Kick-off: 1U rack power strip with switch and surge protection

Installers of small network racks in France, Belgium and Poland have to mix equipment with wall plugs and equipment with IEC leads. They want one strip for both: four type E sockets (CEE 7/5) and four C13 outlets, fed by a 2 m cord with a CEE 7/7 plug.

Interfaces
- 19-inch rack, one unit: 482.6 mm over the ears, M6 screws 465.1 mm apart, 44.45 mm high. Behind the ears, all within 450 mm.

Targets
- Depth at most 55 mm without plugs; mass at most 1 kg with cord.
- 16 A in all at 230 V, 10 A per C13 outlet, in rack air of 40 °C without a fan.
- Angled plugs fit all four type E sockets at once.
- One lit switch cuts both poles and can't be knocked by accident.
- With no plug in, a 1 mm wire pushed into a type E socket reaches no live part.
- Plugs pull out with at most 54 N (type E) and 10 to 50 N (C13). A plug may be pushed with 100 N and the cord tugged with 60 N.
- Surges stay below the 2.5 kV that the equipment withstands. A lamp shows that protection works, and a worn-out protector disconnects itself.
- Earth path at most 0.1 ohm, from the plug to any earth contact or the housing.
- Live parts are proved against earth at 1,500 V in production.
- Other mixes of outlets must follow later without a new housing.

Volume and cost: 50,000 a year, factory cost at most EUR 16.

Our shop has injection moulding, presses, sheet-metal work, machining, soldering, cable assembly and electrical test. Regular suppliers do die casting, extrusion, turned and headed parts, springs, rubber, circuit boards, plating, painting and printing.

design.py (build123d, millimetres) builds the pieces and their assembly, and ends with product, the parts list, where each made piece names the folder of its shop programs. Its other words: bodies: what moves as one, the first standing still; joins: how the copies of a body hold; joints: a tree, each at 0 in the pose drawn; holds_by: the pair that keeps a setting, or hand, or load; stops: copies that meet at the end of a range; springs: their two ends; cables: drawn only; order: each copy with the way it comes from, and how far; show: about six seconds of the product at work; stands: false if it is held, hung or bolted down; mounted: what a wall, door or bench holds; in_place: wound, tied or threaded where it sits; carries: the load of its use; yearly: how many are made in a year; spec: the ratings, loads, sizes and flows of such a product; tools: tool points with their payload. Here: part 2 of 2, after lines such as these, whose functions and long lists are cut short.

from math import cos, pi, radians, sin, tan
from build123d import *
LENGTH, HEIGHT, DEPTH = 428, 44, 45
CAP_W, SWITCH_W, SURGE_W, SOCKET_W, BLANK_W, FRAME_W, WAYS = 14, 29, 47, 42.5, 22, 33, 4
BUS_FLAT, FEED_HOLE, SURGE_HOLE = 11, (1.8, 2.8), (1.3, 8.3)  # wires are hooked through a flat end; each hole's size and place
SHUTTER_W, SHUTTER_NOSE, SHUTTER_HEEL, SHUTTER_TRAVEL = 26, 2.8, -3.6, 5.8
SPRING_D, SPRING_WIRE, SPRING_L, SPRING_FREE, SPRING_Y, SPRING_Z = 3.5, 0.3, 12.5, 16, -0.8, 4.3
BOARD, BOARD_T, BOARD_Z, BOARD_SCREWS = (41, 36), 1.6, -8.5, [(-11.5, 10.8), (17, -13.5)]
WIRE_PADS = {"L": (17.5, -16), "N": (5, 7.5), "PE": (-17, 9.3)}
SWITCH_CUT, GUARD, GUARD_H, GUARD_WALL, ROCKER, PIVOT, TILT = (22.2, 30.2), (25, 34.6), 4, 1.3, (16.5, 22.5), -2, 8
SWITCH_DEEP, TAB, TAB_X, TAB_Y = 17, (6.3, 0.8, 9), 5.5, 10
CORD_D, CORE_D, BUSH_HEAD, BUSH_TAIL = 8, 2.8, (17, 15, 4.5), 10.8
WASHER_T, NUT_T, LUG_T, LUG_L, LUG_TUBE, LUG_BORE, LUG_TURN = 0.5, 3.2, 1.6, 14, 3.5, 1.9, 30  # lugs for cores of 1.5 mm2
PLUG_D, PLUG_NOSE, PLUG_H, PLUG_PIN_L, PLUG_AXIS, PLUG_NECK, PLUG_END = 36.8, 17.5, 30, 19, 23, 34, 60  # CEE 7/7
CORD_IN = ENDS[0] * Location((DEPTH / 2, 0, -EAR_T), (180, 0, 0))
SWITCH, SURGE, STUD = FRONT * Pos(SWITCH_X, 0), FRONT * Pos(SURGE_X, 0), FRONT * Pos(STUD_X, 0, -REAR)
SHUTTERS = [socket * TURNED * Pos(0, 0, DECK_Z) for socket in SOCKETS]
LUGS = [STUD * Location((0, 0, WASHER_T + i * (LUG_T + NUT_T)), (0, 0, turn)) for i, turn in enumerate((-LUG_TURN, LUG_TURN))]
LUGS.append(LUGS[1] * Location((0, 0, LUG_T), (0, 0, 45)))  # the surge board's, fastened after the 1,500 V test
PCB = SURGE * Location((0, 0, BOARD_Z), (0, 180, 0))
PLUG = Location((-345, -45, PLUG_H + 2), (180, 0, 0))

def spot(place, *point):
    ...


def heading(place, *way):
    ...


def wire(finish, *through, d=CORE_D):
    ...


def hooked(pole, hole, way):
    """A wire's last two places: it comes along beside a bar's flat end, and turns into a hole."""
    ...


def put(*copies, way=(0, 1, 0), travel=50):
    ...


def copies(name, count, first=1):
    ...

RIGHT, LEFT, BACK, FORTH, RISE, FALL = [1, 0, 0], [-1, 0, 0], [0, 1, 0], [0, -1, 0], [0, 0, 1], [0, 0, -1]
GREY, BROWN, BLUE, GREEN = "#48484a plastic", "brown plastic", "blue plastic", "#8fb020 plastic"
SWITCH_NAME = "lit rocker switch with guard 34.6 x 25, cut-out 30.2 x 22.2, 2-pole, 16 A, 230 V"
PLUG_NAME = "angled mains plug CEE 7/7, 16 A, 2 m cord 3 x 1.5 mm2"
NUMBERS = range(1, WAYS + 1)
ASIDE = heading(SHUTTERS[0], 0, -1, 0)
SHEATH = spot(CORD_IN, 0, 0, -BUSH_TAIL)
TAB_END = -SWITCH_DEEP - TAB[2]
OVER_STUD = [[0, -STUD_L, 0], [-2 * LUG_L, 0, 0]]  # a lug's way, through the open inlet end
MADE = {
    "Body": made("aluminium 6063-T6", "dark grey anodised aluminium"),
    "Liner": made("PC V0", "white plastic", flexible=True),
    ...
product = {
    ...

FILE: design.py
    "pieces": {
        **{name: {"folder": name.lower().replace(" ", "_"), **piece} for name, piece in MADE.items()},
        "End screw": {"bought": "TAPPING 2.9x13", "finish": "blackened steel"},
        "Board screw": {"bought": "TAPPING 2.2x8"},
        "Socket screw": {"bought": "TAPPING 2.2x8"},
        "End washer": {"bought": "toothed lock washer DIN 6798 A M3", "material": "spring steel", "finish": "blackened steel", "grams": 0.05},
        "Earth stud": {"bought": "STUD M4x15"},
        "Earth nut": {"bought": "ISO4032 M4"},
        "Toothed washer": {"bought": "toothed lock washer DIN 6798 A M4", "material": "spring steel", "finish": "zinc steel", "grams": 0.12},
        "Earth lug": {"bought": "bare ring terminal 1.5 mm2, M4", "material": "copper, tinned", "finish": "tin", "grams": 1.2},
        "Switch housing": {"bought": SWITCH_NAME, "material": "pa66", "finish": "#303032 plastic", "grams": 12},
        "Switch rocker": {"bought": SWITCH_NAME, "material": "pc", "finish": "#e01818 plastic", "grams": 3},
        "LED": {"bought": "LED 5", "finish": "#14602c plastic"},
        "Fuse bedding": {"bought": "thermally conductive silicone adhesive", "material": "silicone", "finish": "white rubber", "grams": 0.6},
        "Cord bush": {"bought": "low-head strain relief bushing, hole 14 x 12.6, round cord 8", "material": "pa6", "finish": "black plastic", "grams": 1.7},
        "Plug": {"bought": PLUG_NAME, "material": "pvc", "finish": "#303032 plastic", "grams": 257},
        "Plug contacts": {"bought": PLUG_NAME, "material": "brass, nickel plated", "finish": "nickel", "grams": 7},
    },
    "bodies": {"frame": ["Body-1"], "rocker": ["Switch rocker-1"], **{f"shutter {n}": [f"Shutter-{n}"] for n in NUMBERS}},
    "joins": [
        ["Switch housing-1", "Switch frame-1", "snap"],
        ["Cord bush-1", "Ear-1", "snap"],
        ["Earth stud-1", "Body-1", "press"],
        ["LED-1", "Surge board-1", "solder"],
        *[[name, "Surge board-1", "glue"] for name in copies("Fuse bedding", 2)],  # it bonds to varistors and fuse too
        *[[f"Earth pin-{n}", f"Earth strap-{n}", "stake"] for n in NUMBERS],
        *[[f"C13 outlet-{n}", f"Outlet frame-{n}", "snap"] for n in NUMBERS],
        *[[f"Outlet cover-{n}", f"C13 outlet-{n}", "weld"] for n in NUMBERS],  # ultrasonic; drawn with its ridges melted down
        *[[f"Outlet fork-{i + 1}", f"Bus bar-{i % 3 + 1}", "solder"] for i in range(3 * WAYS)],
        *[[f"Socket clip-{i + 1}", f"Bus bar-{i % 2 + 1}", "solder"] for i in range(2 * WAYS)],
        *[[f"Earth strap-{n}", "Bus bar-3", "solder"] for n in NUMBERS],
    ],
    "joints": [
        {"name": "rocker", "type": "hinge", "on": "frame", "moves": "rocker", "at": spot(SWITCH, 0, 0, PIVOT), "axis": RIGHT,
         "range": [0, 2 * TILT], "holds_by": ["Switch rocker-1", "Switch housing-1"]},
        # a shutter also tips 6 degrees on its keel, and from 3.5 locks against a single pin
        *[{"name": f"shutter {n}", "type": "slide", "on": "frame", "moves": f"shutter {n}", "at": spot(at, 0, 0, SPRING_Z), "axis": ASIDE,
           "range": [0, SHUTTER_TRAVEL]} for n, at in zip(NUMBERS, SHUTTERS)],
    ],
    "stops": [{"joint": f"shutter {n}", "at": at, "between": [f"Shutter-{n}", f"Shutter plate-{n}"]} for n in NUMBERS for at in (0, SHUTTER_TRAVEL)],
    "springs": [{"copy": f"Shutter spring-{n}", "from": [f"shutter {n}", spot(at, 0, SPRING_Y, SPRING_Z)],
                 "to": ["frame", spot(at, 0, SPRING_Y - SPRING_L, SPRING_Z)]} for n, at in zip(NUMBERS, SHUTTERS)],
    "cables": [  # 170 of the cord's 2,000 mm are drawn; the cores are crimped in the lugs, or passed through holes in tabs, bars and board and soldered
        wire("#303032 rubber", (spot(PLUG, 0, -PLUG_END, PLUG_AXIS), BACK), ([-310, 50, CORD_D / 2], RIGHT), ([-250, 38, 9], [1, -0.5, 0.35]),
             (spot(CORD_IN, 0, 0, BUSH_HEAD[2]), RIGHT), (SHEATH, RIGHT), d=CORD_D),
        wire(BROWN, (SHEATH, RIGHT), (spot(SWITCH, -15, -3, -28), [1, 1, -0.4]), (spot(SWITCH, -2, -5, -35), RIGHT), (spot(SWITCH, TAB_X, 0, TAB_END), FORTH)),
        wire(BLUE, (SHEATH, RIGHT), (spot(SWITCH, -10, 1, -31), RIGHT), (spot(SWITCH, -TAB_X, 0, TAB_END), FORTH)),
        wire(GREEN, (SHEATH, RIGHT), (spot(STUD, 12, -10, 16), [1, 0.5, -1]), (spot(STUD, 28, -16, 13), RIGHT), (spot(STUD, 38, -15, 8), BACK),
             (spot(STUD, 28, -13, 3), LEFT), (spot(LUGS[0], LUG_L, 0, LUG_TUBE / 2), heading(LUGS[0], -1, 0, 0))),  # the longest core, which parts last
        wire(GREEN, (spot(LUGS[1], LUG_L, 0, LUG_TUBE / 2), heading(LUGS[1], 1, 0, 0)), (spot(STUD, 24, 9, 5), RIGHT), (spot(STUD, 48, 3, 3), RIGHT),
             *hooked("PE", FEED_HOLE, RIGHT)),
        wire(BROWN, (spot(SWITCH, TAB_X, TAB_Y, TAB_END), BACK), (spot(SWITCH, 20, -3, -34), [1, 0, -0.6]), *hooked("L", FEED_HOLE, RIGHT)),
        wire(BLUE, (spot(SWITCH, -TAB_X, TAB_Y, TAB_END), BACK), (spot(SWITCH, 6, 15, -36), RIGHT), *hooked("N", FEED_HOLE, RIGHT)),
        *[wire(finish, (spot(PCB, *WIRE_PADS[pole], BOARD_T), BACK), *[(spot(PCB, *point), way) for point, way in bends], *hooked(pole, SURGE_HOLE, BACK), d=2.3)
          for pole, finish, bends in (("L", BROWN, [((17.5, -13, 9), [0, 1, 0.3]), ((5, -10, 24), RIGHT)]), ("N", BLUE, [((5, 7.5, 20), BACK), ((-8, 8, 24), RIGHT)]))],
        wire(GREEN, (spot(PCB, *WIRE_PADS["PE"], BOARD_T), BACK), (spot(PCB, 0, 16, 21.5), LEFT), (spot(STUD, 16, 16.5, 14), LEFT),
             (spot(LUGS[2], LUG_L, 0, LUG_TUBE / 2), heading(LUGS[2], -1, 0, 0)), d=2.3),  # its bare end is folded double to fill the lug
    ],
    "order": [  # the cord passes its ear and cap, and all is wired, before the modules slide in
        *[step for n in NUMBERS for step in (
            {"group": f"earth {n}", "steps": [{"put": [f"Earth strap-{n}"]}, put(f"Earth pin-{n}", way=FORTH)]},
            {"group": f"socket {n}", "steps": [  # stacked face up; the spring is squeezed into its open trough after the shutter
                {"put": [f"Socket back-{n}"]}, put(*copies("Socket clip", 2, 2 * n - 1), way=FORTH),
                *[put(name, way=FORTH) for name in (f"Shutter plate-{n}", f"Shutter-{n}", f"Shutter spring-{n}", f"@earth {n}", f"Socket front-{n}")],
                put(*copies("Socket screw", 2, 2 * n - 1))]},
            {"group": f"insert {n}", "steps": [{"put": [f"C13 outlet-{n}"]}, put(*copies("Outlet fork", 3, 3 * n - 2)), put(f"Outlet cover-{n}")]},
            {"group": f"outlet {n}", "steps": [{"put": [f"Outlet frame-{n}"]}, put(f"@insert {n}", way=FORTH)]})],
        {"group": "switch", "steps": [{"put": ["Switch frame-1"]}, put("Switch housing-1", "Switch rocker-1", way=FORTH)]},
        {"group": "board", "steps": [{"put": ["Surge board-1"]}, put("LED-1", way=FORTH), {"put": copies("Fuse bedding", 2), "in_place": "poured"}]},
        {"group": "surge", "steps": [{"put": ["Surge cover-1"]}, put("@board"), put(*copies("Board screw", 2))]},
        {"group": "row", "steps": [{"put": ["@socket 1"]}, *[put(f"@socket {n}", way=RIGHT) for n in NUMBERS[1:]], put("Blank-1", way=RIGHT),
                                   *[put(f"@outlet {n}", way=RIGHT) for n in NUMBERS], put(*copies("Bus bar", 3))]},
        {"put": ["Body-1"]},
        put("Earth stud-1"),
        *[put(name, way=RIGHT, travel=LENGTH) for name in ("Liner-1", "@switch", "@surge", "@row")],
        *[{"put": [name], "path": OVER_STUD} if "lug" in name else put(name, way=FORTH)
          for name in ("Toothed washer-1", "Earth lug-1", "Earth nut-1", "Earth lug-2", "Earth lug-3", "Toothed washer-2", "Earth nut-2")],
        *[step for n, cap, way in ((1, "Inlet cap-1", LEFT), (2, "End cap-1", RIGHT)) for step in (
            put(cap, way=way), put(f"Ear-{n}", way=way), *[put(*copies(name, 2, 2 * n - 1), way=way) for name in ("End washer", "End screw")])],
        put("Cord bush-1", way=LEFT),
        put("Plug-1", "Plug contacts-1", way=RISE),
    ],
    "show": [
        {"move": {"rocker": 2 * TILT}, "seconds": 0.8},
        {"move": {f"shutter {n}": SHUTTER_TRAVEL for n in NUMBERS}, "seconds": 1.2},
        {"move": {"rocker": 0}, "seconds": 0.8},
        {"light": True, "seconds": 2},
        {"move": {f"shutter {n}": 0 for n in NUMBERS}, "seconds": 1.2},
    ],
    "carries": [{"on": ["Socket front-4"], "newtons": 100, "way": BACK}],
    "stands": False,
    "mounted": ["Ear-1", "Ear-2"],
    "spec": {
        "volts": 230, "watts": 3680, "ip": 20, "grams": 790,
        "mates": [["Ear-1", "rack 19 1U"], ["C13 outlet-1", "C13"]],  # the sockets (CEE 7/5) and the plug (CEE 7/7) mate too
        "swap": {"pull": FORTH, "grip": "Ear-1", "tools": True},
        "loads": [{"on": "C13 outlet-1", "newtons": 50, "way": FORTH}, {"on": "Socket front-4", "newtons": 54, "way": FORTH},
                  {"on": "Socket front-4", "newtons": 50, "way": FALL}, {"on": "Cord bush-1", "newtons": 60, "way": LEFT}],
        "amps": {name: 16 for name in copies("Bus bar", 3)},
        "live": {name: 230 for name in ["Surge board-1"] + copies("Bus bar", 2) + copies("Socket clip", 2 * WAYS)
                 + [f"Outlet fork-{i + 1}" for i in range(3 * WAYS) if i % 3 < 2]},
    },
}
